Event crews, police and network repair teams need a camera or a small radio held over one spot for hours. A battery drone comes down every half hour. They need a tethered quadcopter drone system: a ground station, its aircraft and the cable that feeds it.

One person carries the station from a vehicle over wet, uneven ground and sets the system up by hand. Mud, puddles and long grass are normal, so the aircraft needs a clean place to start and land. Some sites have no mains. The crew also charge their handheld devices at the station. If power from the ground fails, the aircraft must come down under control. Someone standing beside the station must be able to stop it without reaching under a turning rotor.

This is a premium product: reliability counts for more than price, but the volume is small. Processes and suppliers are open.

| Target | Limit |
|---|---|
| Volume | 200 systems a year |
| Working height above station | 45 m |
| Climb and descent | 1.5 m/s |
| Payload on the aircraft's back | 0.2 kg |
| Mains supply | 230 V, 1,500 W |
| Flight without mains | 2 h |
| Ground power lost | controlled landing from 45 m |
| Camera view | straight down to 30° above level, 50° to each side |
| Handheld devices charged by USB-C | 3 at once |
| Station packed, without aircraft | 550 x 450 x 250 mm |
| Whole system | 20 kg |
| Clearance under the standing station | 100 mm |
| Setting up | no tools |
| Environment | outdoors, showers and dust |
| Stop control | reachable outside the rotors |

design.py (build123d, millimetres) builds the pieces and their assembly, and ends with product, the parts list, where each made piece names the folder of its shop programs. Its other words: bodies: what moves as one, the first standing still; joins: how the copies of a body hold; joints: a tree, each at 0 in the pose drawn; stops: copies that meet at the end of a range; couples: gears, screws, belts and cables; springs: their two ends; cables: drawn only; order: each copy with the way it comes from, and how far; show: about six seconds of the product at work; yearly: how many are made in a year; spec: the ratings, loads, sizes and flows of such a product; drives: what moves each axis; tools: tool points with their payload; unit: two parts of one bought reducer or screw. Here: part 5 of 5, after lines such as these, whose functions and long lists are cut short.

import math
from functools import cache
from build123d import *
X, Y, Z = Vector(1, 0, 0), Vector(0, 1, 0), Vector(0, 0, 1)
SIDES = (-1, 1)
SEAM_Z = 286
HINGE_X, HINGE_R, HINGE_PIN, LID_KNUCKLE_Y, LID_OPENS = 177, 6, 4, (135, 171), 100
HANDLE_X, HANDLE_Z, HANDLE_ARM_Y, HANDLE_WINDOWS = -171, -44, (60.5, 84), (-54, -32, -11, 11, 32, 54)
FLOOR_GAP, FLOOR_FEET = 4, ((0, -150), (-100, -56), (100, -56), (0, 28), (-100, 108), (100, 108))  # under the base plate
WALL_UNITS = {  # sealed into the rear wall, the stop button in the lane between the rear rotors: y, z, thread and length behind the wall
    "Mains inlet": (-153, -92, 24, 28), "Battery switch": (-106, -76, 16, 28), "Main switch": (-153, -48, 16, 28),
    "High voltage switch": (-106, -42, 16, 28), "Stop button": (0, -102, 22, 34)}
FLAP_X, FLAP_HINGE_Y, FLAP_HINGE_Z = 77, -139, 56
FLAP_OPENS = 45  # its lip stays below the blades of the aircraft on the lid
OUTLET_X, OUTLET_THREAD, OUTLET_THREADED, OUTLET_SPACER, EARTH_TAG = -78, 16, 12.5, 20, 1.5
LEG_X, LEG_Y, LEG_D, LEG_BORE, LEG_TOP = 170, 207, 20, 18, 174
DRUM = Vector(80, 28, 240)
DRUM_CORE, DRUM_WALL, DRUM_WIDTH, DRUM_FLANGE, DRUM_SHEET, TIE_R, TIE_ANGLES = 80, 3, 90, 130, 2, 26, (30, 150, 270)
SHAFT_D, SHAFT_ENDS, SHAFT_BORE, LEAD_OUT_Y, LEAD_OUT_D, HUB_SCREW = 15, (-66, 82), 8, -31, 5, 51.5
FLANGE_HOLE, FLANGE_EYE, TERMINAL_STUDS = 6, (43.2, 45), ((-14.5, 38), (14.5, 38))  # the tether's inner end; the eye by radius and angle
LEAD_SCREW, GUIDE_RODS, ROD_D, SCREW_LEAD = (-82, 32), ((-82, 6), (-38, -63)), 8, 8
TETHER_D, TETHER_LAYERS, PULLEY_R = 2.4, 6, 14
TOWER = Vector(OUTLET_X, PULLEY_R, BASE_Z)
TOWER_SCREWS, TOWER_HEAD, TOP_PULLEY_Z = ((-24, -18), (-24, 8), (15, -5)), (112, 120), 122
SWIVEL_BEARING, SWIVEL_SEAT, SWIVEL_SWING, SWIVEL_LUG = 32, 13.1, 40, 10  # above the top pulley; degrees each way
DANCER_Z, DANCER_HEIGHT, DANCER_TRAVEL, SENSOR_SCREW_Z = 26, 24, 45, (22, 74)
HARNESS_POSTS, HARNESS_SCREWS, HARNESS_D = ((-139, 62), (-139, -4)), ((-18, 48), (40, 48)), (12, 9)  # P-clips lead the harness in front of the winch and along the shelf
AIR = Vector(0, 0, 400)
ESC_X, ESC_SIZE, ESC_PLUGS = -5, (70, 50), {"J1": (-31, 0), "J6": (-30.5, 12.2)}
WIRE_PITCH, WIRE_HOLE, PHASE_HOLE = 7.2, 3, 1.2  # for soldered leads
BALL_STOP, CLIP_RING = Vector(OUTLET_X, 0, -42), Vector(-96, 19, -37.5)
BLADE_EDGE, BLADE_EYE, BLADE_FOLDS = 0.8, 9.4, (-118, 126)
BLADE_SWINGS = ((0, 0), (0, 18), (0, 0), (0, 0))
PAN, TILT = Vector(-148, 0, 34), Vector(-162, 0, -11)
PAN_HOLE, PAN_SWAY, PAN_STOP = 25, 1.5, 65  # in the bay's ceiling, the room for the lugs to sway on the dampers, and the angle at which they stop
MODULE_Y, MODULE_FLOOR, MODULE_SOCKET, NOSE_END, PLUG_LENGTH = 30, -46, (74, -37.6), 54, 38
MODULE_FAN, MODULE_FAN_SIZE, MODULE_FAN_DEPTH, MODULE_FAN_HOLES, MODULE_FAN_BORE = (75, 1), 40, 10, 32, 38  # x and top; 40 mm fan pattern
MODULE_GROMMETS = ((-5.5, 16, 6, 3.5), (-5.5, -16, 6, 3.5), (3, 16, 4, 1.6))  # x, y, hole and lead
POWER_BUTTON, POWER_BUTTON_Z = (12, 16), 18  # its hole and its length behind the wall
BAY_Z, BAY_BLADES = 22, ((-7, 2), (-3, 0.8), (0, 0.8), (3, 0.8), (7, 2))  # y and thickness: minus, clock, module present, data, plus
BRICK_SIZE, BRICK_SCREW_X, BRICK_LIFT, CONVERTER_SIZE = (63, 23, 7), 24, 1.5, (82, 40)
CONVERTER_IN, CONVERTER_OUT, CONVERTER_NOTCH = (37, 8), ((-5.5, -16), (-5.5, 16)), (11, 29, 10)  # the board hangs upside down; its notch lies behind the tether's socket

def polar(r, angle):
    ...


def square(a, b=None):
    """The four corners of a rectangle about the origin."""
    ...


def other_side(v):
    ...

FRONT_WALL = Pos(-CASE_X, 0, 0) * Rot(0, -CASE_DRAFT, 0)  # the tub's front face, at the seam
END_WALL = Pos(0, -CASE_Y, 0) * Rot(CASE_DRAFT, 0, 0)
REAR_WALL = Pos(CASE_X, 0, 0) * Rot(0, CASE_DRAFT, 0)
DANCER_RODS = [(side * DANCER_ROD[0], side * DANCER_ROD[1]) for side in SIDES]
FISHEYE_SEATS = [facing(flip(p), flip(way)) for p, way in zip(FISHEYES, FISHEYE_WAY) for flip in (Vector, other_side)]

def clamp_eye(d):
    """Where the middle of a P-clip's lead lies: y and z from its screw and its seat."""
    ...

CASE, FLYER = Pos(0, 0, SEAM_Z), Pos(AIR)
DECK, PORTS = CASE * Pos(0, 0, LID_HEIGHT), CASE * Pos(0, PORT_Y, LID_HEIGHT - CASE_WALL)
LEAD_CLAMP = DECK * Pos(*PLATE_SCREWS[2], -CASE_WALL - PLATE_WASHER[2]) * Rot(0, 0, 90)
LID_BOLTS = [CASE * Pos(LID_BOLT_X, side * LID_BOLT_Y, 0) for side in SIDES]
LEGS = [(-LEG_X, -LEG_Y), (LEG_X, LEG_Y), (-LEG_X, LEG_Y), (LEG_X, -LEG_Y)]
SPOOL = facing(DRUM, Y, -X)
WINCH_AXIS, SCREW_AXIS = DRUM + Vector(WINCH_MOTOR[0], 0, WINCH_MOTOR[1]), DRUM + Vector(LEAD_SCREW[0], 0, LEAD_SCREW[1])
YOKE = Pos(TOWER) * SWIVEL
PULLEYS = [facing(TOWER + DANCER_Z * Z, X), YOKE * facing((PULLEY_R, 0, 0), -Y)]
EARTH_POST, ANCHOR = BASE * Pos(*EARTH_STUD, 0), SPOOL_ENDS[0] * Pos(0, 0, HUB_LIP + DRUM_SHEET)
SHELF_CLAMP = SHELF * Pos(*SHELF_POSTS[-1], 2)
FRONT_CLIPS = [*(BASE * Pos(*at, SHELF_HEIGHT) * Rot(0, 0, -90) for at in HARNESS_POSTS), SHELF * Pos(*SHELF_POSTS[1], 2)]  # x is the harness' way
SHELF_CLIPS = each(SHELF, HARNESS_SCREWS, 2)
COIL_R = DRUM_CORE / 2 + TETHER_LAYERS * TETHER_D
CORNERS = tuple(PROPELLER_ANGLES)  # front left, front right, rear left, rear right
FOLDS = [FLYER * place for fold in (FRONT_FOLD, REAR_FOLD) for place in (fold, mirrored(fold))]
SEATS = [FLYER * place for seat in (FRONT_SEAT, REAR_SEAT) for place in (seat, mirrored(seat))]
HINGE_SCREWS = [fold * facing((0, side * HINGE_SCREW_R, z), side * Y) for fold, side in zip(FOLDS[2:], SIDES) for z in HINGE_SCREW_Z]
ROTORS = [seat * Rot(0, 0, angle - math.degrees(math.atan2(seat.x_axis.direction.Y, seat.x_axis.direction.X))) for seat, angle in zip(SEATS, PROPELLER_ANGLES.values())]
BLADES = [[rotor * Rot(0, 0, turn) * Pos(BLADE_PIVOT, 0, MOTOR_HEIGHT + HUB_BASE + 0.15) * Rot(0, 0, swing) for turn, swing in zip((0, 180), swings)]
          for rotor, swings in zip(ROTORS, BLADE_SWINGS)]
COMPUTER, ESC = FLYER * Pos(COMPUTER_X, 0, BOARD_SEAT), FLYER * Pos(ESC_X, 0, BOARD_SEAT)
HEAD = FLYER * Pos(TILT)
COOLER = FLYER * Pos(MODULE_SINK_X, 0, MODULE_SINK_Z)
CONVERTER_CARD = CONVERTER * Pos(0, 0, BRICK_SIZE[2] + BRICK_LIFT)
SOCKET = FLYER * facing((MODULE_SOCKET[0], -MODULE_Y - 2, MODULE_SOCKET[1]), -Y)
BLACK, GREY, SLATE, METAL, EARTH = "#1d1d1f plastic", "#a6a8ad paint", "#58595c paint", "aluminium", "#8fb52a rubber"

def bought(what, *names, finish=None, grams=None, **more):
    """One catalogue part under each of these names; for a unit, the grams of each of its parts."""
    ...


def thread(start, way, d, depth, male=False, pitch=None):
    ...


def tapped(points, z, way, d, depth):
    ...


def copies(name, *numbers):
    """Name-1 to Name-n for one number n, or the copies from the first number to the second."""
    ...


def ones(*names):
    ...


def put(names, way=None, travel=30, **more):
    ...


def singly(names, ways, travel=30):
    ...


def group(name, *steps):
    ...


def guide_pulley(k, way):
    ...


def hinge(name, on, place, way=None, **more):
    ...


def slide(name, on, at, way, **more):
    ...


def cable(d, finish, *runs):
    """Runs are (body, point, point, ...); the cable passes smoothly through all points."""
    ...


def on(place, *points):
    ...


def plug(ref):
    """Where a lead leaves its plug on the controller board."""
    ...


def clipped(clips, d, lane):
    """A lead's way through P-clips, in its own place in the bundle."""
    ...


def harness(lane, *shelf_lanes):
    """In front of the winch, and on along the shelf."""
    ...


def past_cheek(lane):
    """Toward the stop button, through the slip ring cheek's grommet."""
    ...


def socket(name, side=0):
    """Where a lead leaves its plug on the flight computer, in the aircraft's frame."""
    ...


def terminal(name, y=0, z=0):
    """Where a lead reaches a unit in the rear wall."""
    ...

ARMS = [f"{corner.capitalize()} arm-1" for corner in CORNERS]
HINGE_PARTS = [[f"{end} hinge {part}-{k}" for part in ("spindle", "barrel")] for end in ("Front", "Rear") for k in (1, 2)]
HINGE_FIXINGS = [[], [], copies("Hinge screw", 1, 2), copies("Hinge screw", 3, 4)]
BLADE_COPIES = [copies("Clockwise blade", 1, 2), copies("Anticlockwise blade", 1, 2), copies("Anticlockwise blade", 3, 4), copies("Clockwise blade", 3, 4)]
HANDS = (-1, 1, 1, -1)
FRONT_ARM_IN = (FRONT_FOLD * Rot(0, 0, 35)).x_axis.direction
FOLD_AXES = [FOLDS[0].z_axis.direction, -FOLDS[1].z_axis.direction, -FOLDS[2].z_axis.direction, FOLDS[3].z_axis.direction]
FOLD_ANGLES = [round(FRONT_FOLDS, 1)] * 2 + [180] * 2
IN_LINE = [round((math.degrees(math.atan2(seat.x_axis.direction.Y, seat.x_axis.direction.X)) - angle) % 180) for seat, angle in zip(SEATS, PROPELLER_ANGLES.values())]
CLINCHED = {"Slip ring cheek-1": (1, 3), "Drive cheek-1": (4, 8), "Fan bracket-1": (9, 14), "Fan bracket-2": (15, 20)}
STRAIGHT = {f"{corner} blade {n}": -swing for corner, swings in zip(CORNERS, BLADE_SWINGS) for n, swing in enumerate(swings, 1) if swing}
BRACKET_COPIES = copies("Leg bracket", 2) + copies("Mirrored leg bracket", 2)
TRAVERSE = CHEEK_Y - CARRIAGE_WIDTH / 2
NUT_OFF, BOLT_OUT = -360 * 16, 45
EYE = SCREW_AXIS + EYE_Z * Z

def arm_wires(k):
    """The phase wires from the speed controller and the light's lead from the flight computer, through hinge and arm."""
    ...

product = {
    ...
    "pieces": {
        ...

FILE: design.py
        **bought("toothed belt HTD 3M, 333 x 9", "Belt", finish="black rubber", material="rubber", grams=[7]),
        **bought("flanged ceramic eyelet 8 x 24, grooved", "Cable eye", finish="white", material="ceramic", grams=[2]),
        **bought("linear Hall position sensor 3.3 V, 50 mm", "Dancer sensor", finish="green plastic", grams=[4]),
        **bought("brushless outrunner motor 2412, 500 KV, 16.7 V 80 W", "Motor stator", "Motor bell", finish="#2c2b2e anodised aluminium", grams=[35, 22]),
        **bought("detent hinge cartridge 7 mm, 0.4 N m, keyed, with sprung face cam", "Front hinge spindle", "Front hinge barrel", finish="steel", grams=[3, 2]),
        **bought("hollow detent hinge cartridge 9 mm, 0.4 N m, riveted, with sprung face cam", "Rear hinge spindle", "Rear hinge barrel", finish="steel", grams=[4, 3]),
        **bought("gimbal motor 20 x 10, hollow shaft, with encoder and driver", "Pan stator", "Pan rotor", finish="blackened steel", grams=[8, 6]),
        **bought("gimbal motor 20 x 9, hollow shaft, with encoder and driver", "Roll stator", "Roll rotor", finish="blackened steel", grams=[7, 6]),
        **bought("gimbal motor 19 x 15, hollow shaft, with encoder and driver", "Tilt stator", "Tilt rotor", finish="blackened steel", grams=[9, 7]),
        **bought("silicone damper ball 7, with pull-through heads", "Gimbal damper", finish="black rubber", material="silicone", grams=[0.3]),
        **bought("camera block: wide, medium and tele camera, laser rangefinder, inertial sensor", "Camera block", finish="#1b1b1e plastic", grams=[66]),
        **bought("camera lens 12 mm", "Camera lens", finish="#25332b glass", grams=[1.5]),
        **bought("fisheye camera 14 mm", "Fisheye camera", finish="#0c1016 plastic", grams=[2.5]),
        **bought("downward sensor: two fisheye cameras and an infrared range finder", "Downward sensor", finish="#0c1016 plastic", grams=[8]),
        **bought("LED beacon 14 mm, 5 V", "Beacon", finish="#6f7472 plastic", grams=[2]), **bought("LED arm light 12 x 5, 5 V", "Arm light", finish="#2a2724 plastic", grams=[0.4]),
        **bought("RTK satellite receiver with helical antenna", "Positioning antenna", finish="#c9a27a plastic", grams=[18]),
        **bought("flight computer with inertial sensors, barometer and radio, 9 to 30 V, 12 W", "Flight computer", finish="steel", grams=[26]),
        **bought("blower 30 x 7, 5 V 1 W", "Blower", finish="black plastic", grams=[7]),
        **bought("blade connector, 2 x 30 A and 3 signals, header", "Bay connector", finish="black plastic", grams=[3]),
        **bought("blade connector, 2 x 30 A and 3 signals, receptacle", "Module plug", finish="black plastic", grams=[3]),
        **bought("lithium polymer battery 4S 520 mAh, 17.4 V full, 80 C, with protection board, load transistors with switch input, SMBus gauge, charge limiter and thermistor",
                 "Reserve battery", finish="#b9bcc0 plastic", grams=[60]),
        **bought("latching push button 12 mm, snap-in, IP67", "Power button", finish="black plastic", grams=[3]),
        **bought("fan 40 x 10, 12 V 1 W, IP68, with M3 inserts", "Module fan", finish="black plastic", grams=[15], threads=tapped(square(MODULE_FAN_HOLES), 0, Z, 3, MODULE_FAN_DEPTH)),
        **bought("isolated bus converter 400 V to 16.7 V, 800 W", "Converter brick", finish="black plastic", grams=[38],
                 threads=tapped([(side * BRICK_SCREW_X, 0) for side in SIDES], 0, Z, 3, 6)),
        **bought("keyed panel socket, 2 poles, 500 V, IP67, with gasket", "Tether socket", finish="blackened steel", grams=[4], threads=[thread((0, 0, -8), Z, 10, 8, True, 0.75)]),
        **bought("panel nut M10 x 0.75, self-locking", "Socket nut", finish="brass", grams=[1], threads=[thread((0, 0, 0), Z, 10, 2.5, pitch=0.75)]),
        **bought("keyed bayonet plug, 2 poles, 500 V, IP67", "Tether plug", finish="black plastic", grams=[7]),
        **bought("cable ball stop with thumb screw, swivel, wire leader and snap ring", "Tether clip", finish="blackened steel", grams=[5])},

    "bodies": {
        "station": ["Tub-1"],
        "lid": ones("Lid", "Lid gasket", "Lid plate", "Outlet", "Outlet spacer", "Earth tag", "Outlet nut", "Tether wiper", "Wiper ring", "USB outlet", "Lead clamp")
        + copies("Plate screw", 4) + copies("Plate washer", 4) + copies("Plate nut", 4) + copies("USB screw", 2) + copies("Flap lug", 2) + copies("Lug screw", 4) + copies("Flap pin", 2),
        **{f"lid bolt {k}": [f"Lid bolt-{k}", f"Lid washer-{k}"] for k in (1, 2)},
        **{f"lid nut {k}": [f"Lid nut-{k}"] for k in (1, 2)},
        "port flap": ["Port flap-1", *copies("Flap magnet", 2)],
        "handle": ["Handle-1"],
        **{f"leg {k}": [f"Leg-{k}", f"Leg plug-{k}", f"Foot-{k}"] for k in range(1, 5)},
        "drum": ones("Drum shaft", "Drum barrel", "Flange grommet", "Hub grommet", "Tether terminal", "Tether coil", "Slip ring rotor", "Drum pulley")
        + copies("Drum hub", 2) + copies("Drum flange", 2) + copies("Hub set screw", 2)
        + copies("Terminal stud", 2) + copies("Terminal nut", 2) + copies("Tie screw", 3) + copies("Tie nut", 3) + copies("Drum bearing inner ring", 2) + copies("Pulley set screw", 2, 2),
        "winch rotor": ones("Winch motor shaft", "Motor pulley", "Pulley set screw"),
        "level wind": ones("Carriage", "Lead nut", "Cable eye", "Eye clip") + copies("Nut screw", 2),
        "lead screw": ones("Lead screw", "Traverse motor shaft"),
        "dancer": ones("Dancer slider", "Dancer magnet", "Pulley bearing inner ring", "Pulley screw") + ["Threaded insert-4"],
        "swivel": ["Swivel yoke-1", *copies("Threaded insert", 5, 6), *copies("Pulley bearing inner ring", 2, 3), *copies("Pulley screw", 2, 3)],
        "dancer pulley": ones("Guide pulley", "Pulley bearing outer ring"),
        "top pulley": ["Guide pulley-2", "Pulley bearing outer ring-2"],
        "flight": ones("Chassis", "Top shell", "Beacon", "Positioning antenna", "Belly cover", "Downward sensor", "Flight computer", "Heat sink", "Blower", "Speed controller board",
                       "Bay connector", "Damper plate", "Pan stator", "Module shell", "Module plug", "Tether socket", "Socket nut", "Module heat sink", "Converter brick", "Converter board",
                       "Tether plug", "Tether clip", "Module cap", "Reserve battery", "Grommet", "Module base", "Module gasket", "Module fan", "Reserve pad", "Power button", "Fan lead grommet")
        + copies("Module grommet", 2) + copies("Module insert", 4) + copies("Module fan screw", 4) + copies("Front module screw", 2) + copies("Cap screw", 2) + copies("Hinge screw", 4)[::2]
        + copies("Shell screw", 6) + copies("Fisheye camera", 4) + copies("Belly screw", 4) + copies("Computer screw", 4) + copies("Blower screw", 2) + copies("Board screw", 4)
        + copies("Deck grommet", 4) + copies("Gimbal damper", 4) + copies("Gimbal screw", 2) + copies("Module screw", 4) + copies("Brick screw", 2) + [parts[0] for parts in HINGE_PARTS],
        **{f"{corner} fold": [ARMS[k], HINGE_PARTS[k][1], f"Arm light-{k + 1}", f"Motor stator-{k + 1}", *copies("Motor screw", 4 * k + 1, 4 * k + 4), *HINGE_FIXINGS[k][1:]]
           for k, corner in enumerate(CORNERS)},
        **{f"{corner} rotor": [f"Motor bell-{k + 1}", f"Propeller hub-{k + 1}", f"Hub cap-{k + 1}", *copies("Propeller screw", 2 * k + 1, 2 * k + 2)] for k, corner in enumerate(CORNERS)},
        **{f"{corner} blade {n + 1}": [BLADE_COPIES[k][n]] for k, corner in enumerate(CORNERS) for n in (0, 1)},
        "pan": ones("Pan rotor", "Pan arm", "Roll stator") + copies("Gimbal screw", 3, 6),
        "roll": ones("Roll rotor", "Roll yoke", "Tilt stator", "Tilt bearing outer ring") + copies("Gimbal screw", 7, 8) + copies("Yoke cap", 2),
        "tilt": ones("Tilt rotor", "Tilt pivot", "Tilt bearing inner ring", "Camera front", "Camera back", "Camera block") + copies("Camera lens", 3) + copies("Camera screw", 2)},

    "joins": [
        *([pin, "Tub-1", "press"] for pin in copies("Hinge pin", 2) + copies("Handle pin", 2)), ["Vent plug-1", "Tub-1", "snap"],
        *([pin, lug, "press"] for pin, lug in zip(copies("Flap pin", 2), copies("Flap lug", 2))), ["Lid gasket-1", "Lid-1", "press"],
        ["Wiper ring-1", "Outlet-1", "snap"], ["Cheek grommet-1", "Slip ring cheek-1", "press"], *([name, "Base plate-1", "glue"] for name in copies("Plate foot", len(FLOOR_FEET))),
        ["Filter pad-1", "Filter ring-1", "press"], *([name, "Port flap-1", "glue"] for name in copies("Flap magnet", 2)),
        *(join for k in range(1, 5) for join in ([f"Leg magnet-{k}", BRACKET_COPIES[k - 1], "glue"], [f"Stow magnet-{k}", BRACKET_COPIES[k - 1], "glue"],
                                                  [f"Leg plug-{k}", f"Leg-{k}", "glue"], [f"Foot-{k}", f"Leg-{k}", "press"])),
        *([name, "Base plate-1", "press"] for name in copies("Clinch nut", 8) + copies("Standoff", 4) + ["Earth stud-1"]),
        *([name, sheet, "press"] for sheet, span in CLINCHED.items() for name in copies("Small clinch nut", *span)),
        *(join for k in (1, 2) for join in ([f"Drum bearing outer ring-{k}", f"Bearing housing-{k}", "press"], [f"Drum bearing inner ring-{k}", "Drum shaft-1", "press"],
                                            [f"Pulley bearing outer ring-{k}", f"Guide pulley-{k}", "press"], [f"Dancer rod-{k}", "Dancer tower-1", "glue"],
                                            [f"Fan collar-{k}", f"Fan bracket-{k}", "glue"])),
        ["Tether coil-1", "Drum barrel-1", "tie"],  # five turns stay on the drum, and behind them the terminal's cord grip holds the tether's inner end
        *([name, "Drum flange-1", "press"] for name in ("Flange grommet-1", "Hub grommet-1", *copies("Terminal stud", 2))), ["Hub grommet-1", "Drum hub-1", "press"],
        ["Slip ring rotor-1", "Drum shaft-1", "glue"], ["Lead screw-1", "Traverse motor shaft-1", "glue"],
        ["Eye clip-1", "Cable eye-1", "snap"], ["Cable eye-1", "Carriage-1", "press"], ["Dancer magnet-1", "Dancer slider-1", "glue"], ["Pulley bearing outer ring-3", "Dancer tower-1", "glue"],
        *([name, seat, "press"] for name, seat in zip(copies("Threaded insert", 6), ones(*["Dancer tower"] * 3, "Dancer slider", *["Swivel yoke"] * 2))),  # melted in, not pressed cold
        ["Clamp pad-1", "Battery tray-2", "glue"], ["Battery pad-1", "Battery tray-1", "glue"],
        *([name, "Top shell-1", "glue"] for name in copies("Fisheye camera", 4) + ones("Beacon", "Positioning antenna")),
        ["Downward sensor-1", "Belly cover-1", "glue"], ["Bay connector-1", "Chassis-1", "glue"], ["Grommet-1", "Damper plate-1", "press"],
        *([name, "Chassis-1", "press"] for name in copies("Deck grommet", 4)),
        *(join for k, (spindle, barrel) in enumerate(HINGE_PARTS) for join in ([spindle, "Chassis-1", "press"], [barrel, ARMS[k], "press"], [f"Arm light-{k + 1}", ARMS[k], "glue"])),
        *([name, seat, "snap"] for name in copies("Gimbal damper", 4) for seat in ones("Chassis", "Damper plate")),
        ["Tilt stator-1", "Roll yoke-1", "glue"], ["Tilt rotor-1", "Camera front-1", "glue"], ["Tilt pivot-1", "Camera front-1", "glue"], ["Camera block-1", "Camera front-1", "glue"],
        ["Tilt bearing outer ring-1", "Roll yoke-1", "glue"], ["Tilt bearing inner ring-1", "Tilt pivot-1", "press"],
        *([name, "Roll yoke-1", "glue"] for name in copies("Yoke cap", 2)), *([name, "Camera block-1", "glue"] for name in copies("Camera lens", 3)),
        ["Module shell-1", "Chassis-1", "snap"], ["Module plug-1", "Module cap-1", "glue"], ["Converter board-1", "Converter brick-1", "solder"],
        ["Power button-1", "Module shell-1", "snap"], ["Reserve pad-1", "Reserve battery-1", "glue"], ["Module gasket-1", "Module heat sink-1", "glue"],
        *([name, "Module heat sink-1", "press"] for name in copies("Module grommet", 2) + ones("Fan lead grommet")),
        *([name, "Module shell-1", "press"] for name in copies("Module insert", 4)),  # melted in, not pressed cold
        ["Tether plug-1", "Tether socket-1", "press"],  # pushed on and locked by its bayonet ring
        ["Tether clip-1", "Chassis-1", "linked"]],

    "joints": [
        hinge("lid", "station", Vector(HINGE_X, 0, SEAM_Z), Y, range=[0, LID_OPENS], holds_by="hand",  # it takes two spanners to open, so it is the winch's fixed guard
              after={"lid nut 1": NUT_OFF, "lid nut 2": NUT_OFF, "lid bolt 1": BOLT_OUT, "lid bolt 2": BOLT_OUT}),
        # a lid bolt is clamped by its nut, and only with the nut off is it loose in the hand
        *(slide(f"lid bolt {k}", "lid", place.position, Z, range=[0, BOLT_OUT], comes_out=True, holds_by="hand", after={f"lid nut {k}": NUT_OFF})
          for k, place in enumerate(LID_BOLTS, 1)),
        *({**hinge(f"lid nut {k + 1}", f"lid bolt {k + 1}", place, range=[NUT_OFF, 0], comes_out=True), "type": "screw", "pitch": 0.8} for k, place in enumerate(LID_BOLTS)),
        hinge("port flap", "lid", Vector(0, FLAP_HINGE_Y, SEAM_Z + FLAP_HINGE_Z), -X, range=[0, FLAP_OPENS], holds_by=["Flap magnet-1", "USB screw-1"]),
        hinge("handle", "station", Vector(HANDLE_X, 0, SEAM_Z + HANDLE_Z), Y, range=[0, 90], holds_by="hand"),
        *(slide(f"leg {k}", "station", Vector(x, y, LEG_TOP), -Z, range=[0, 60], comes_out=True, lifted=True, holds_by=[f"Leg magnet-{k}", f"Leg plug-{k}"])
          for k, (x, y) in enumerate(LEGS, 1)),
        hinge("drum", "station", DRUM, -Y), hinge("winch rotor", "station", WINCH_AXIS, -Y),
        slide("level wind", "station", SCREW_AXIS, Y, range=[-TRAVERSE, TRAVERSE]), hinge("lead screw", "station", SCREW_AXIS, Y),
        slide("dancer", "station", PULLEYS[0].position, Z, range=[0, DANCER_TRAVEL], holds_by="load"),
        hinge("dancer pulley", "dancer", PULLEYS[0]), hinge("swivel", "station", YOKE, range=[-SWIVEL_SWING, SWIVEL_SWING], holds_by="load"), hinge("top pulley", "swivel", PULLEYS[1]),
        slide("flight", "lid", AIR, Z, range=[0, 600], loose=True),
        *(hinge(f"{corner} fold", "flight", FOLDS[k].position, FOLD_AXES[k], range=[0, FOLD_ANGLES[k]], holds_by=HINGE_PARTS[k],
                after={"flight": 300, **STRAIGHT, **{f"{name} rotor": angle for name, angle in zip(CORNERS, IN_LINE)},
                       **({f"{CORNERS[k + 2]} fold": 180} if k < 2 else {})}) for k, corner in enumerate(CORNERS)),
        *(hinge(f"{corner} rotor", f"{corner} fold", ROTORS[k]) for k, corner in enumerate(CORNERS)),
        *(hinge(f"{corner} blade {n + 1}", f"{corner} rotor", BLADES[k][n], range=sorted(HANDS[k] * a - BLADE_SWINGS[k][n] for a in BLADE_FOLDS), holds_by="load")
          for k, corner in enumerate(CORNERS) for n in (0, 1)),
        hinge("pan", "flight", AIR + PAN, Z, range=[-60, 60]), hinge("roll", "pan", AIR + TILT, X, range=[-50, 50]), hinge("tilt", "roll", AIR + TILT, Y, range=[-90, 35])],

    "stops": [
        *({"joint": name, "at": at, "between": ones(*pair)} for name, opens, pair in (("lid", LID_OPENS, ("Lid", "Tub")), ("port flap", FLAP_OPENS, ("Port flap", "Lid")),
                                                                                      ("handle", 90, ("Handle", "Tub")), ("dancer", DANCER_TRAVEL, ("Dancer slider", "Dancer tower")))
          for at in (0, opens)),
        *({"joint": f"lid bolt {k}", "at": 0, "between": [f"Lid washer-{k}", "Lid-1"]} for k in (1, 2)),
        *({"joint": "swivel", "at": side * SWIVEL_SWING, "between": ones("Swivel yoke", "Dancer tower")} for side in SIDES),
        *({"joint": f"leg {k}", "at": 0, "between": [f"Leg plug-{k}", BRACKET_COPIES[k - 1]]} for k in range(1, 5)),
        {"joint": "level wind", "at": -TRAVERSE, "between": ones("Carriage", "Slip ring cheek")}, {"joint": "level wind", "at": TRAVERSE, "between": ones("Carriage", "Drive cheek")},
        *({"joint": "pan", "at": side * PAN_STOP, "between": ones("Pan arm", "Chassis")} for side in SIDES),
        *({"joint": f"{corner} fold", "at": at, "between": [ARMS[k], "Chassis-1"]} for k, corner in enumerate(CORNERS) for at in (0, FOLD_ANGLES[k])),
        *({"joint": f"{corner} blade {n + 1}", "at": HANDS[k] * at - BLADE_SWINGS[k][n], "between": [BLADE_COPIES[k][n], f"{stop}-{k + 1}"]}
          for k, corner in enumerate(CORNERS) for n in (0, 1) for at, stop in zip(BLADE_FOLDS, ("Propeller hub", "Hub cap")))],

    "couples": [
        {"follows": "winch rotor", "drive": "drum", "between": ones("Motor pulley", "Drum pulley"), "belt": "Belt-1"},
        {"follows": "lead screw", "drive": "level wind", "ratio": -360 / SCREW_LEAD, "between": ones("Lead screw", "Lead nut"), "unit": True}],

    "springs": [{"copy": f"Dancer spring-{k}", "from": ["dancer", list(TOWER + Vector(x, y, DANCER_Z + DANCER_HEIGHT / 2))], "to": ["station", list(TOWER + Vector(x, y, TOWER_HEAD[0]))]}
                for k, (x, y) in enumerate(DANCER_RODS, 1)],

    "drives": [
        {"joint": "drum", "by": ones("Winch motor", "Winch motor shaft"), "rated": 0.9, "peak": 2.5, "speed": 2800},
        {"joint": "level wind", "by": ones("Traverse motor", "Traverse motor shaft"), "rated": 40, "peak": 80, "speed": 40},
        *({"joint": f"{corner} rotor", "by": [f"Motor stator-{k}", f"Motor bell-{k}"], "rated": 0.095, "peak": 0.125, "speed": 40000} for k, corner in enumerate(CORNERS, 1)),
        *({"joint": name.lower(), "by": ones(f"{name} stator", f"{name} rotor"), "rated": 0.02, "peak": 0.05, "speed": 100} for name in ("Pan", "Roll", "Tilt"))],
    "tools": [{"on": "Top shell-1", "at": list(AIR + Vector(-40, 0, 63)), "payload_kg": 0.2}],

    # Rails
    #   230 V AC, 8 A: sealed inlet, main switch with its breaker, then mains supply and charger; its earth goes to the base plate's stud and on to the landing plate's tag.
    #   48 V, 40 A: battery, turned on by the battery switch, to the boost converter (33 A) and the fuse block;
    #     from its fuses through the stop button to the winch motor (6 A at peak), to the charger (3.7 A), the USB outlet (2.5 A) and controller J1 (1 A).
    #   400 V DC, 3.75 A, floating: mains supply or boost converter, contactor, tether monitor, slip ring, drum terminal, tether, tether socket, converter board J1.
    #   12 V, 3 A, and 3.3 V, 0.5 A: made on the controller board. RUN is the 12 V behind the stop button's second contact (J10).
    #   16.7 V, 30 A: converter brick, module plug, bay connector, speed controller J1; from its J6 the flight computer (1 A), which makes 5 V.
    #     The reserve battery floats on it at 4.18 V a cell, which its gauge counts as full; without the tether it flies 75 s, where a descent takes 23. Its load transistors conduct only
    #     while the power button is in and the module is in its bay; the flight computer opens them too, 30 s after the tether has gone dead on the lid.
    #     The flight computer reads its charge over the gauge lead, and does not take off under 90%.
    #     The speed controller brakes only while the bus is under 17.8 V; D1 clamps it, and gates and drivers have their own 10 V from U7.
    #   12 V, 0.1 A: from that on the converter board (R2, J4), for the module's fan.
    # Station
    #   Winch motor: its own driver and encoder, commanded from controller J5. Traverse motor: A1 on RUN and J4, its encoder on J8. Dancer sensor: J6. Tether monitor: J11.
    #   Fans: Q1, J2 (in) and J3 (out). Contactor coil: RUN, high voltage switch on J9, J7, the monitor's fault contact, Q2.
    #   Each lead fits its own socket only, but for the two fans': J1 is JST VH 2; J2 and J3 XH 2, J10 XH 3, J4 XH 4; J7 PH 2, J6 PH 3, J11 PH 4, J8 PH 5; J9 ZH 2, J5 ZH 3.
    #   The stop button so cuts winch, level wind and tether. U4 senses it, and the aircraft is told to stop its rotors on the lid, or to land on its reserve.
    #   Without radio the flight computer does so by itself, when the reserve's gauge shows the tether dead.
    #   At each start the winch draws the ball stop onto the outlet until the dancer is up, and the level wind feels for the drive cheek: both count from there.
    # Aircraft
    #   Rotor motors: the speed controller's four bridges (Q1 to Q24, 12 A, commutated by the phases' own voltage), J2 to J5, three phase wires (6.5 A at peak) through each arm.
    #   The flight computer commands them by a lead of six cores to J6: two plus, TX, RX and two minus.
    #   Gimbal motors with their drivers and encoders, and the camera block: micro-coaxial bundles from the flight computer, passed on at the roll motor.
    #   Fisheye cameras, downward sensor, beacon, arm lights, positioning antenna and blower: a lead each, to a socket of its own on the flight computer.
    "cables": [
        cable(TETHER_D, "black rubber", ("station", DRUM + (COIL_R + 1) * Z), ("level wind", EYE + 12 * X, EYE - 12 * X),
              ("swivel", *on(PULLEYS[1], *((*polar(PULLEY_R, a), 0) for a in (90, 135, 180)))),
              ("dancer", *on(PULLEYS[0], *((*polar(PULLEY_R, a), 0) for a in (0, -45, -90, -135, -180)))),
              ("lid", *on(DECK, (OUTLET_X, 0, -16), (OUTLET_X, 0, 7))), ("flight", AIR + BALL_STOP - 5 * Z)),
        # the tail from the ball stop to the module's plug only lies on case and floor, and is fixed to neither; for flight the stop is set 0.25 m from the plug
        cable(TETHER_D, "black rubber", ("flight", AIR + BALL_STOP + Vector(-3, -3, -1), (-100, -4, 348)),
              ("station", (-146, -4, 342.5), (-173, 0, 330), (-192, 11, 304), (-192, 32, 263), (-192, 38, 221), (-190, 22, 169), (-175, 0, 110), (-122, 11, 60), (-100, 9, 14),
               (-88, 14, 2), (-55, 47, 2), (29, 70, 2), (88, 66, 2), (103, 32, 2), (92, 4, 3), (19, 3, 36), (-79, -30, 100), (-140, -68, 142), (-186, -108, 182), (-193, -109, 226),
               (-193, -125, 280), (-188, -156, 322), (-164, -160, 343), (-110, -144, 345), (-40, -107, 343.5)),
              ("flight", (44, -103, 342), (76, -108, 348), (77, -94, 359), *on(SOCKET, (0, 0, PLUG_LENGTH + 6), (0, 0, PLUG_LENGTH)))),
        cable(TETHER_D, "black rubber", ("drum", *on(ANCHOR, (*polar(*FLANGE_EYE), -4), (*polar(*FLANGE_EYE), 1.5), (29, 37, 5), (24, 45.5, 4), (17, 47.5, 3.7), (9, 47.5, 3.7)))),
        cable(TETHER_D, "orange rubber", ("drum", *on(SPOOL, (0, 0, -56), (0, 0, -40), (0, 1.5, -33), (0, 7, LEAD_OUT_Y), (0, 20, -32), (0, TIE_R, -39), (0, 26.5, -47), (0, 30.5, -50.7),
                                                      (0, 35, -50.7)))),
        cable(4, "orange rubber", ("station", (-6, -62, 194), (-2, -55, 210), (22, -54, 211), (38, -60, 198), (40, -62, 178))),
        cable(4, "orange rubber", ("station", (62, -62, 178), (63, -62, 198), (64, -76, 222), (72, -83, 236), (80, -78, 240), (80, -70, 240))),
        cable(4, "orange rubber", ("station", (30, -112, 210), (30, -101, 218), (14, -78, 222), (2, -64, 212), (2, -62, 194))),
        cable(4, "orange rubber", ("station", (-32, -112, 264), (-32, -96, 268), (-30, -81, 245), (-14, -63, 220), (-11, -62, 194))),
        cable(5, "black rubber", ("station", *terminal("Mains inlet", -3, 3)[::-1], (114, -156, 216), *terminal("Main switch", -3, -3))),
        cable(5, "black rubber", ("station", *terminal("Main switch", 3, 3)[::-1], (114, -132, 228), (112, -100, 222), (96, -91, 218), (74, -96, 218), (56, -112, 211))),
        cable(4, "black rubber", ("station", (48, -112, 211), (49, -97, 217), (53, -82, 240), (61, -94, 262), (64, -112, 261))),
        cable(2.5, EARTH, ("station", *terminal("Mains inlet", 4, -4)[::-1], (115, -130, 178), (112, -104, 170), (118, -92, 165))),
        # earth and the USB outlet's feed cross the hinge in one sheath, clamped on both sides: its loop is 240 long, and the open lid needs 170
        cable(5, "black rubber", ("station", *clipped([SHELF_CLAMP], 5, (0, 0)), (112, -94.5, 239.5), (120, -95, 251), (121, -101, 272), (124, -128, 281), (128, -165, 284)),
              ("lid", (134, -178, 302), (134, -160, 322), *on(LEAD_CLAMP, *((x, *clamp_eye(5)) for x in (-21, -6, 6))))),
        cable(2.5, EARTH, ("station", (118, -92, 165), (108, -88, 178), (88, -93, 206), (82, -94.5, 230), clipped([SHELF_CLAMP], 5, (0, 0))[0])),
        cable(2.5, EARTH, ("lid", *on(LEAD_CLAMP, (6, *clamp_eye(5))), (127, -85, 331), (104, -76, 332), (-38, -8, 332), (-58, 0, 333))),
        cable(3, "red rubber", ("lid", *on(LEAD_CLAMP, (6, *clamp_eye(5))), (125, -86, 326), (106, -92, 324), (80, -150, 325), (60, -178, 326), (47, -182, 326))),
        # all that crosses the station runs in one clipped harness in front of the dancer tower, away from the drum
        *(wire for colour, k, lane in (("red rubber", 0, (0, 3.7)), ("black rubber", 5.5, (-3.6, 0.9))) for wire in (
            cable(4.5, colour, ("station", (-88 - k, 135.5, 279), (-90 - k, 113, 278), (-116 - k, 92, 256), *harness(lane), (-76 + k, -92 - k / 2, 250), (-66 + k, -100, 263), (-64 + k, -112, 266))),
            cable(4.5, colour, ("station", (-75 - k, 135.5, 275), (-75 - k, 110, 270), (-80 - k, 99, 230), (-83 - k, 95, 180))))),
        cable(4, "black rubber", ("station", (-112, 95, 180), (-114, 96, 204), (-125, 86, 230), *harness((-2.2, -3.25), (0, -2.4), (0, -2.4)), (72, -86, 232), (112, -70, 200),
                                  *past_cheek((-2.1, -0.6)), (131, -11, 181.4))),
        cable(4, "black rubber", ("station", (135, -11, 181.4), *past_cheek((2.1, -0.6))[::-1], (128, -50, 184), (96, -50, 196), (50, -48, 200), (2, -47, 200), (-13, -34, 199), (-16, -10, 197), (-16, 9, 197))),
        cable(3, "red rubber", ("station", (-106, 95, 180), (-108, 97, 204), (-121, 87, 229), *harness((1.4, -4.2), (-2.8, 0.9), (-2.8, 0.9)), (62, -95, 247), (72, -102, 259), (74, -112, 261))),
        cable(3, "red rubber", ("station", (-100, 95, 180), (-102, 98, 206), (-118, 87, 232), *harness((3.8, -2.3), (2.8, 0.9), (2.8, 0.9)), (74, -92, 240), clipped([SHELF_CLAMP], 5, (0, 0))[0])),
        cable(3, "red rubber", ("station", (-94, 95, 180), (-97, 98, 210), (-116, 87, 238), *clipped(FRONT_CLIPS[:2], HARNESS_D[0], (3.85, 2.2)), (-120, -50, 232), (-122, -82, 212), *plug("J1")[::-1])),
        cable(2, "grey rubber", ("station", (-80, 135.5, 284), (-83, 114, 283), (-112, 90, 250), *harness((0.5, -0.4), (0, 0.8), (0, 0.8)), (74, -88, 238), (106, -86, 228), (115, -98, 213),
                                 *terminal("Battery switch"))),
        cable(2.5, "grey rubber", ("station", *plug("J5"), (-46, -12, 202), (-26, 9, 194))),
        cable(3.5, "grey rubber", ("station", *plug("J4"), (-58, -54, 224), (-44, -66, 262), (-23, -68, 272))),
        cable(2.5, "grey rubber", ("station", *plug("J8"), (-74, -40, 232), (-48, -66, 274), (-23, -70, 282))),
        cable(2.5, "grey rubber", ("station", *plug("J7"), (-38, -60, 212), (-20, -54, 212), (-14, -60, 206), (-14, -62, 194))),
        cable(2, "grey rubber", ("station", *plug("J6"), (-104, -21, 238), (-102, -16, 253), (-103, -6, 255), (-107, 6, 250), (-107, 10, 241))),
        cable(2, "grey rubber", ("station", *plug("J2"), (-137, -98, 203), (-136, -112, 206))),
        cable(2, "grey rubber", ("station", *plug("J3"), (-134, -56, 216), (-126, -32, 237), *(p for clip in FRONT_CLIPS[1::-1] for p in clipped([clip], HARNESS_D[0], (2.6, 0))[::-1]),
                                 (-131, 90, 236), (-136, 112, 214))),
        cable(2, "grey rubber", ("station", *plug("J9"), (-74, -90, 222), (-50, -92, 241), *clipped(SHELF_CLIPS, HARNESS_D[1], (-1.2, 3.1)), (76, -88, 248), (108, -88, 254), (116, -100, 248),
                                 *terminal("High voltage switch"))),
        cable(2, "grey rubber", ("station", *plug("J10"), (-82, -86, 224), (-52, -88, 243), *clipped(SHELF_CLIPS, HARNESS_D[1], (1.2, 3.1)), (74, -85, 238), (116, -70, 206),
                                 *past_cheek((0, 2.7)), (133, -11, 184.7))),
        cable(2.5, "grey rubber", ("station", *plug("J11"), (-116, -40, 208), (-70, -96, 214), (10, -100, 213), (44, -84, 206), (51, -65, 198), (52, -62, 178))),
        cable(2, "grey rubber", ("station", (8, -61, 194), (14, -56, 202), (32, -56, 200), (46, -60, 196), (46, -62, 178))),
        *(wire for colour, side in (("red rubber", 1), ("black rubber", -1)) for y in [side * WIRE_PITCH / 2] for wire in (
            cable(3.5, colour, ("flight", *on(COOLER, *((CONVERTER_OUT[0][0], side * CONVERTER_OUT[1][1], z) for z in (-9, -2, 6))),
                                *on(FLYER, (48.5, side * 14, -4), (46, side * 11.5, 14), (34, side * 10, 24), (-10, side * 8.5, 23.5), (-32, side * 8.5, BAY_Z + 0.5)))),
            cable(2.5, colour, ("flight", *on(FLYER, (30, side * 6, 4), (37, side * 7.5, 5), (40, side * 9, 13), (36, side * 7, 25.5), (20, side * 5, 24), (-32, side * 5.4, BAY_Z)))),
            cable(2, colour, ("flight", *on(SOCKET, (-side * 1.2, 0, -8), (-side * 1.2, 0.6, -11.5)), *on(FLYER, (81, -16.5 + side * 1.2, -34.5), (88.5, -13 + 0.8 * y, -33)),
                              *on(CONVERTER_CARD, (CONVERTER_IN[0], CONVERTER_IN[1] - y, -3), (CONVERTER_IN[0], CONVERTER_IN[1] - y, 0.5)))),
            cable(3, colour, ("flight", *on(FLYER, (-44.2, side * 7, 26), (-46.5, side * 7, 33), (-46, 1.6 * y, 43), (-41, y, 47), (-36, y, 42)))))),
        cable(1.6, "black rubber", ("flight", *on(FLYER, (56, 12, -9), (57, 15, -17)), *on(COOLER, *((*MODULE_GROMMETS[2][:2], z) for z in (5, 1, -2)), (0.5, 19, -5), (-6, 20.5, -5), (-12, 19.5, -4.5)),
                                    *on(CONVERTER_CARD, (-15, -18, -2), (-15.5, -17.5, 0)))),
        cable(1.5, "grey rubber", ("flight", *on(FLYER, (NOSE_END - POWER_BUTTON[1], 0, POWER_BUTTON_Z), (34.5, 0, 16), (33, 0, 12), (30, 0, 10)))),
        cable(1.6, "grey rubber", ("flight", *on(FLYER, (30, -2.5, 12), (34, -2.5, 13.5), (35, -2.5, 20), (28, -1.5, 23), (0, 0, BAY_Z), (-32, 0, BAY_Z)))),

        cable(1.6, "grey rubber", ("flight", *on(FLYER, (-44.5, 0, 26), (-46, -0.5, 30), (-48.5, -3.2, 37), (-49.3, -5.5, 41), socket("gauge")))),
        cable(2.4, "grey rubber", ("flight", *on(ESC, (*ESC_PLUGS["J6"], 6)), *on(FLYER, (-38, 12.2, 50), (-44, 12, 48.5), (-48, 11.7, 42.6), socket("speed controller")))),
        *(wire for k in range(4) for wire in arm_wires(k)),
        cable(1, "black rubber", ("flight", *on(FLYER, socket("pan"), (-126, -9, 41.7), (-132, -2, 41.6), (-138, 0, 41.6)))),
        *(cable(1, "black rubber", ("flight", *on(FLYER, socket(name), (-128, socket(name).Y, 46)), *on(FLYER * Pos(0, y), (-141, 0, 53), (-148, 0, 48), (-148, 0, 40))),
                ("pan", *on(FLYER * Pos(PAN + y * Y), (0, 0, 2), (4, 0, -1.2), (11, 0, -1.5), (22, 0, -9), (33, 0, -18.5), (36, 0, -30), (36, 0, -40), (32.6, 0, -43.2))))
          for name, y in (("camera", -0.55), ("gimbal", 0.55))),
        *(cable(1, "black rubber", ("pan", *on(HEAD, (46.5, side, z))), ("roll", *on(HEAD, *((x, side * y, z) for x, y in ((38, 1), (34.3, 5), (34, 22), (27, 36), (14, 39.3), end)))), *more)
          for z in (-0.55, 0.55) for side, end, more in ((-1, (9.6, 40.4), ()), (1, (7, 41.6), [("tilt", *on(HEAD, (2, 42.3, z), (0, 39, z), (0, 22, z)))]))),
        *(cable(1, "black rubber", ("flight", *on(FLYER, socket("front fisheye", side), (-83, side * 28, 44), (-95, side * 28, 50), (-129, side * 20, 52), (-148, side * 19, 52), (-160.5, side * 25.7, 48))))
          for side in SIDES),
        *(cable(1, "black rubber", ("flight", *on(FLYER, socket("rear fisheye", side), (-65, side * 27, 44), (-63, side * 25, 50), (-47, side * 17, 55), (-10, side * 19, 53), (20, side * 21, 48),
                                                  (31.5, side * 29.7, 45)))) for side in SIDES),
        cable(1.2, "black rubber", ("flight", *on(FLYER, socket("antenna"), (-48, -12.5, 44), (-44, -11, 52), (-20, -4, 54), (4, 0, 54), (10, 0, 57.5)))),
        cable(1, "black rubber", ("flight", *on(FLYER, socket("5 V", 1), (-88, 28, 44), (-90, 25, 53), (-94, 6, 58), (-95, 0, 62)))),
        cable(1, "black rubber", ("flight", *on(FLYER, socket("5 V", -1), (-87.5, -27.5, 44), (-87.5, -24, 48), (-87.5, -15, 48)))),
        cable(1.2, "black rubber", ("flight", *on(FLYER, socket("downward"), (-49.3, 2, 39), (-49.5, 2, 28), (-50, 1, 0), (-48, 0, -25))))],

    "order": [
        put("Tub-1"),
        put("Vent plug-1", X), put("Filter ring-1", -FRONT_WALL.x_axis.direction, 40), put(copies("Filter screw", 3), FRONT_WALL.x_axis.direction), put("Filter pad-1", -FRONT_WALL.x_axis.direction, 40),
        put("Clip-1", -Y), put(copies("Clip screw", 2), END_WALL.y_axis.direction),
        put(copies("Strap post", 2), Y, 55), put(copies("Strap screw", 2), -Y, 12),
        put("Handle-1", -X), *singly(copies("Handle pin", 2), (-Y, Y), 36),
        group("frame",
              put("Base plate-1"), put(copies("Clinch nut", 8), Z), put([*copies("Standoff", 4), "Earth stud-1"], -Z),
              group("winch",
                    put("Slip ring cheek-1"), put(copies("Small clinch nut", 3), Z), put("Cheek grommet-1", -Y), put("Bearing housing-1", -Y), put(copies("Housing screw", 4), Y),
                    put(["Drum bearing inner ring-1", "Drum bearing outer ring-1"], Y),
                    put(ones("Traverse motor", "Traverse motor shaft"), -Y), put(copies("Traverse motor screw", 4), Y),
                    put(copies("Guide rod", 2), Y), put(copies("Rod screw", 2), -Y),
                    group("carriage", put("Carriage-1"), put("Cable eye-1", X), put("Eye clip-1", Z)), put("@carriage", Y, 80),
                    put(ones("Lead screw", "Lead nut"), Y, 140), put(copies("Nut screw", 2), Y),
                    group("spool",
                          put("Drum shaft-1"), put("Drum hub-1", -Y, 40), put("Drum barrel-1", Y, 130), put("Drum hub-2", Y, 50),
                          group("flange", put("Drum flange-1"), put(copies("Terminal stud", 2), Y), put("Flange grommet-1", -Y)),
                          put("@flange", -Y, 45), put("Drum flange-2", Y, 45), put(copies("Tie screw", 3), -Y, 105), put(copies("Tie nut", 3), Y, 40),
                          put(copies("Hub set screw", 2), Z), put(ones("Hub grommet", "Tether terminal"), -Y), put(copies("Terminal nut", 2), -Y),
                          put("Tether coil-1", in_place="wound")),
                    put("@spool", Y, 40),
                    group("drive side",
                          put("Drive cheek-1"), put(copies("Small clinch nut", 4, 6), Z), put(copies("Small clinch nut", 7, 8), -Y),
                          put("Bearing housing-2", Y), put(copies("Housing screw", 5, 8), -Y),
                          put(["Drum bearing inner ring-2", "Drum bearing outer ring-2"], -Y),
                          put(ones("Winch motor", "Winch motor shaft"), -Y), put(copies("Winch motor screw", 4), Y)),
                    put("@drive side", Y, 110), put(copies("Rod screw", 3, 4), Y),
                    put(ones("Motor pulley", "Drum pulley"), Y), put(copies("Pulley set screw", 2), Z),
                    put("Belt-1", in_place="wound"),  # slipped over the pulleys with the motor slid toward the drum
                    put("Belt guard-1", Y), put(copies("Guard screw", 2), Y),
                    put(ones("Slip ring housing", "Slip ring rotor"), -Y), put(copies("Slip ring screw", 2), -Y)),
              put("@winch", Z), put(copies("Base screw", 6), -Z),
              group("tower",
                    put("Dancer tower-1"), put(copies("Threaded insert", 3), -Z), put("Dancer sensor-1", X), put(copies("Sensor screw", 2), X),
                    group("slider", put("Dancer slider-1"), put("Threaded insert-4", X), put("Dancer magnet-1", -X),
                          guide_pulley(1, X), put("@pulley 1", path=[[3.6, 0, 0], [0, 0, 45]]), put(ones("Pulley screw"), X)),
                    put("@slider", path=[[0, 0, 10], [60, 0, 0]]),
                    *singly(copies("Dancer spring", 2), (Y, X)), put(copies("Dancer rod", 2), Z, 160),
                    group("swivel", put("Swivel yoke-1"), put("Threaded insert-5", -Y), put("Threaded insert-6", Z),
                          guide_pulley(2, -Y), put("@pulley 2", -Y), put(copies("Pulley screw", 2, 2), -Y)),
                    put("@swivel", path=[[0, 0, -5], [50, 0, 0]]),
                    put(["Pulley bearing inner ring-3", "Pulley bearing outer ring-3"], Z), put(copies("Pulley screw", 3, 3), Z)),
              put("@tower", Z), put(copies("Base screw", 11, 13), -Z),
              *(step for k in (1, 2) for step in (
                  group(f"fan {k}", put(f"Fan bracket-{k}"), put(copies("Small clinch nut", 6 * k + 3, 6 * k + 4), Z), put(copies("Small clinch nut", 6 * k + 5, 6 * k + 8), -X),
                        put(f"Fan collar-{k}", -X), put(f"Fan-{k}", X), put(copies("Fan screw", 4 * k - 3, 4 * k), X, 35)),
                  put(f"@fan {k}", Z))),
              put(copies("Base screw", 7, 10), -Z),
              put("Mains supply-1", Z), put(ones("Contactor", "Tether monitor", "Fuse block"), Z), put(copies("Shelf post", 6), Z), put(copies("Base screw", 14, 29), -Z),
              put("Earth lug-1", Z), put("Earth nut-1", Z), put("Controller board-1", Z), put(copies("Controller screw", 4), Z),
              group("converters", put("Shelf-1"), put(copies("Shelf clip", 2), Z), put(copies("Shelf clamp screw", 5, 6), Z), put(copies("Clip nut", 2), -Z),
                    put(ones("Boost converter", "Charger"), Z), put(copies("Shelf screw", 6), -Z)),
              put("@converters", Z), put(copies("Shelf screw", 7, 8), Z), put(["Shelf clamp-1", *copies("Harness clip", 3)], Z), put(copies("Shelf clamp screw", 4), Z),
              put("Battery tray-1", Z), put(copies("Battery post", 4), Z), put(copies("Post screw", 4), -Z), put("Battery pad-1", Z),
              put(copies("Plate foot", len(FLOOR_FEET)), -Z)),
        put(copies("Bracket sleeve", 8), Z), put("@frame", Z, 150),
        put(ones(*WALL_UNITS), REAR_WALL.x_axis.direction, 40), put(["Inlet nut-1", *copies("Switch nut", 3)], -REAR_WALL.x_axis.direction, 32),
        put("Stop button nut-1", path=[list(REAR_WALL.x_axis.direction * -32), [0, 28, 0], [27, 0, 0], [0, 0, 140]]),
        *(step for k, name in enumerate(BRACKET_COPIES, 1) for step in (group(f"bracket {k}", put(name), put(f"Leg magnet-{k}", Z), put(f"Stow magnet-{k}", Y if LEGS[k - 1][1] < 0 else -Y)),
                                                                      put(f"@bracket {k}", -Z, 40))),
        put(copies("Bracket washer", 4), -Z), put(copies("Bracket bolt", 8), -Z),
        *(step for k in range(1, 5) for step in (group(f"leg {k}", put(f"Leg-{k}"), put(f"Leg plug-{k}", Z), put(f"Foot-{k}", -Z)), put(f"@leg {k}", -Z, 60))),
        put("Battery-1", Z, 170), group("clamp", put("Battery tray-2"), put("Clamp pad-1", -Z)), put("@clamp", Z), put(copies("Clamp screw", 4), Z),
        group("cover",
              put("Lid-1"), put("Lid gasket-1", -Z), put("Lid plate-1", Z), put(copies("Plate screw", 4), Z),
              put(copies("Plate washer", 4), -Z), put("Lead clamp-1", -Z), put(copies("Plate nut", 4), -Z),
              group("outlet", put("Outlet-1"), *singly(ones("Tether wiper", "Wiper ring"), (-Z, -Z))), put("@outlet", Z),
              *singly(ones("Outlet spacer", "Earth tag", "Outlet nut", "USB outlet"), [-Z] * 4), put(copies("USB screw", 2), Z),
              put(copies("Flap lug", 2), Z), put(copies("Lug screw", 4), -Z),
              group("flap", put("Port flap-1"), put(copies("Flap magnet", 2), -Z)), put("@flap", Z), *singly(copies("Flap pin", 2), (-X, X), 12)),
        put("@cover", Z, 60), *singly(copies("Hinge pin", 2), (-Y, Y), 55), put(copies("Lid washer", 2), Z), put(copies("Lid bolt", 2), Z), put(copies("Lid nut", 2), -Z, 14),
        group("aircraft",
              put("Chassis-1"), put("Bay connector-1", X, 90), put(copies("Deck grommet", 4), Z),
              *(step for k, corner in enumerate(CORNERS) for step in (
                  group(f"{corner} arm", put(ARMS[k]), put(f"Arm light-{k + 1}", SEATS[k].x_axis.direction),
                        put([f"Motor stator-{k + 1}", f"Motor bell-{k + 1}"], SEATS[k].z_axis.direction),
                        put(copies("Motor screw", 4 * k + 1, 4 * k + 4), -SEATS[k].z_axis.direction),
                        *([put(HINGE_PARTS[k], -FOLDS[k].z_axis.direction), put(HINGE_FIXINGS[k][1], HINGE_SCREWS[2 * k - 4].z_axis.direction)] if k > 1 else [])),
                  put(f"@{corner} arm", FOLDS[k].z_axis.direction if k > 1 else (FRONT_ARM_IN, other_side(FRONT_ARM_IN))[k]),
                  put(HINGE_PARTS[k], -FOLDS[k].z_axis.direction, 35) if k < 2 else put(HINGE_FIXINGS[k][0], HINGE_SCREWS[2 * k - 4].z_axis.direction))),
              put("Speed controller board-1", Z), put(copies("Board screw", 4), Z), put("Flight computer-1", Z), put("Heat sink-1", Z), put(copies("Computer screw", 4), Z),
              put("Blower-1", Z), put(copies("Blower screw", 2), Z), put(copies("Gimbal damper", 4), Z), put("Damper plate-1", Z), put("Grommet-1", Z),
              group("gimbal",
                    put("Pan arm-1"), put(ones("Pan stator", "Pan rotor"), Z), put(copies("Gimbal screw", 3, 4), -Z, 12),
                    put(ones("Roll stator", "Roll rotor"), -X), put(copies("Gimbal screw", 5, 6), X), put("Roll yoke-1", -X), put(copies("Gimbal screw", 7, 8), -X),
                    group("camera", put("Camera front-1"), put("Camera block-1", X, 45), put(copies("Camera lens", 3), -X), put("Camera back-1", X), put(copies("Camera screw", 2), X)),
                    put("@camera", -X, 50), put(ones("Tilt stator", "Tilt rotor"), -Y),
                    group("idler", put(ones("Tilt bearing inner ring", "Tilt bearing outer ring")), put("Tilt pivot-1", Y)),  # pressed on the bench, with an anvil under the inner ring
                    put("@idler", Y), *singly(copies("Yoke cap", 2), (-Y, Y))),
              put("@gimbal", -Z, 100), put(copies("Gimbal screw", 2), Z),
              group("top", put("Top shell-1"), *singly(copies("Fisheye camera", 4), [seat.z_axis.direction for seat in FISHEYE_SEATS]), put("Beacon-1", Z),
                    put("Positioning antenna-1", -Z, 55)),
              put("@top", Z), put(copies("Shell screw", 3), -Y, 12), put(copies("Shell screw", 4, 6), Y, 12),
              group("belly", put("Belly cover-1"), put("Downward sensor-1", Z)), put("@belly", -Z), put(copies("Belly screw", 4), -Z),
              group("module",
                    put("Module shell-1"), put(copies("Module insert", 4), -Z), put("Module fan-1", -Z, 45), put(copies("Module fan screw", 4), Z), put("Power button-1", X),
                    group("reserve", put("Reserve battery-1"), put("Reserve pad-1", Z)), put("@reserve", -X, 70),
                    group("cap", put("Module cap-1"), put("Module plug-1", X)), put("@cap", -X), put(copies("Cap screw", 2), -X),
                    group("converter", put("Module heat sink-1"), put([*copies("Module grommet", 2), "Fan lead grommet-1"], Z), put("Converter brick-1", -Z), put(copies("Brick screw", 2), Z),
                          put("Converter board-1", -Z), put("Module gasket-1", -Z)),
                    put("@converter", -Z, 35),
                    group("base", put("Module base-1"), put("Tether socket-1", -Y), put("Socket nut-1", path=[[0, 8, 0], [0, 0, 30]])),
                    put("@base", -Z), put(copies("Front module screw", 2) + copies("Module screw", 4), -Z)),
              put("@module", X, 95), put("Tether plug-1", -Y, 12), put("Tether clip-1", in_place="opened"),
              *(step for k, rotor in enumerate(ROTORS) for step in singly(
                  (f"Propeller hub-{k + 1}", BLADE_COPIES[k], f"Hub cap-{k + 1}", copies("Propeller screw", 2 * k + 1, 2 * k + 2)), [rotor.z_axis.direction] * 4, 12))),
        put("@aircraft", Z, 40)],

    "show": [
        {"move": {**STRAIGHT, **{f"{corner} rotor": spin * 1080 for corner, spin in zip(CORNERS, HANDS)}}, "seconds": 0.8},
        {"move": {"flight": 350, "drum": 380, "level wind": 3, "swivel": 2, "dancer": 30, **{f"{corner} rotor": spin * 3960 for corner, spin in zip(CORNERS, HANDS)}}, "seconds": 1.6},
        {"move": {"pan": 45, "tilt": -70, "roll": 15, **{f"{corner} rotor": spin * 5760 for corner, spin in zip(CORNERS, HANDS)}}, "seconds": 1},
        {"move": {"pan": -45, "tilt": 10, "roll": -15, **{f"{corner} rotor": spin * 7560 for corner, spin in zip(CORNERS, HANDS)}}, "seconds": 1},
        {"move": {"flight": 0, "drum": 0, "level wind": 0, "swivel": 0, "dancer": 0, "pan": 0, "tilt": 0, "roll": 0,
                  **{f"{corner} rotor": spin * 10440 for corner, spin in zip(CORNERS, HANDS)}}, "seconds": 1.6}],

    # Rated mass: the sum of the pieces. The aircraft's budget in it is 1.0 kg, with air module and reserve battery.
    "spec": {"grams": 17800, "volts": 230, "watts": 1500, "use": "outdoor"}}
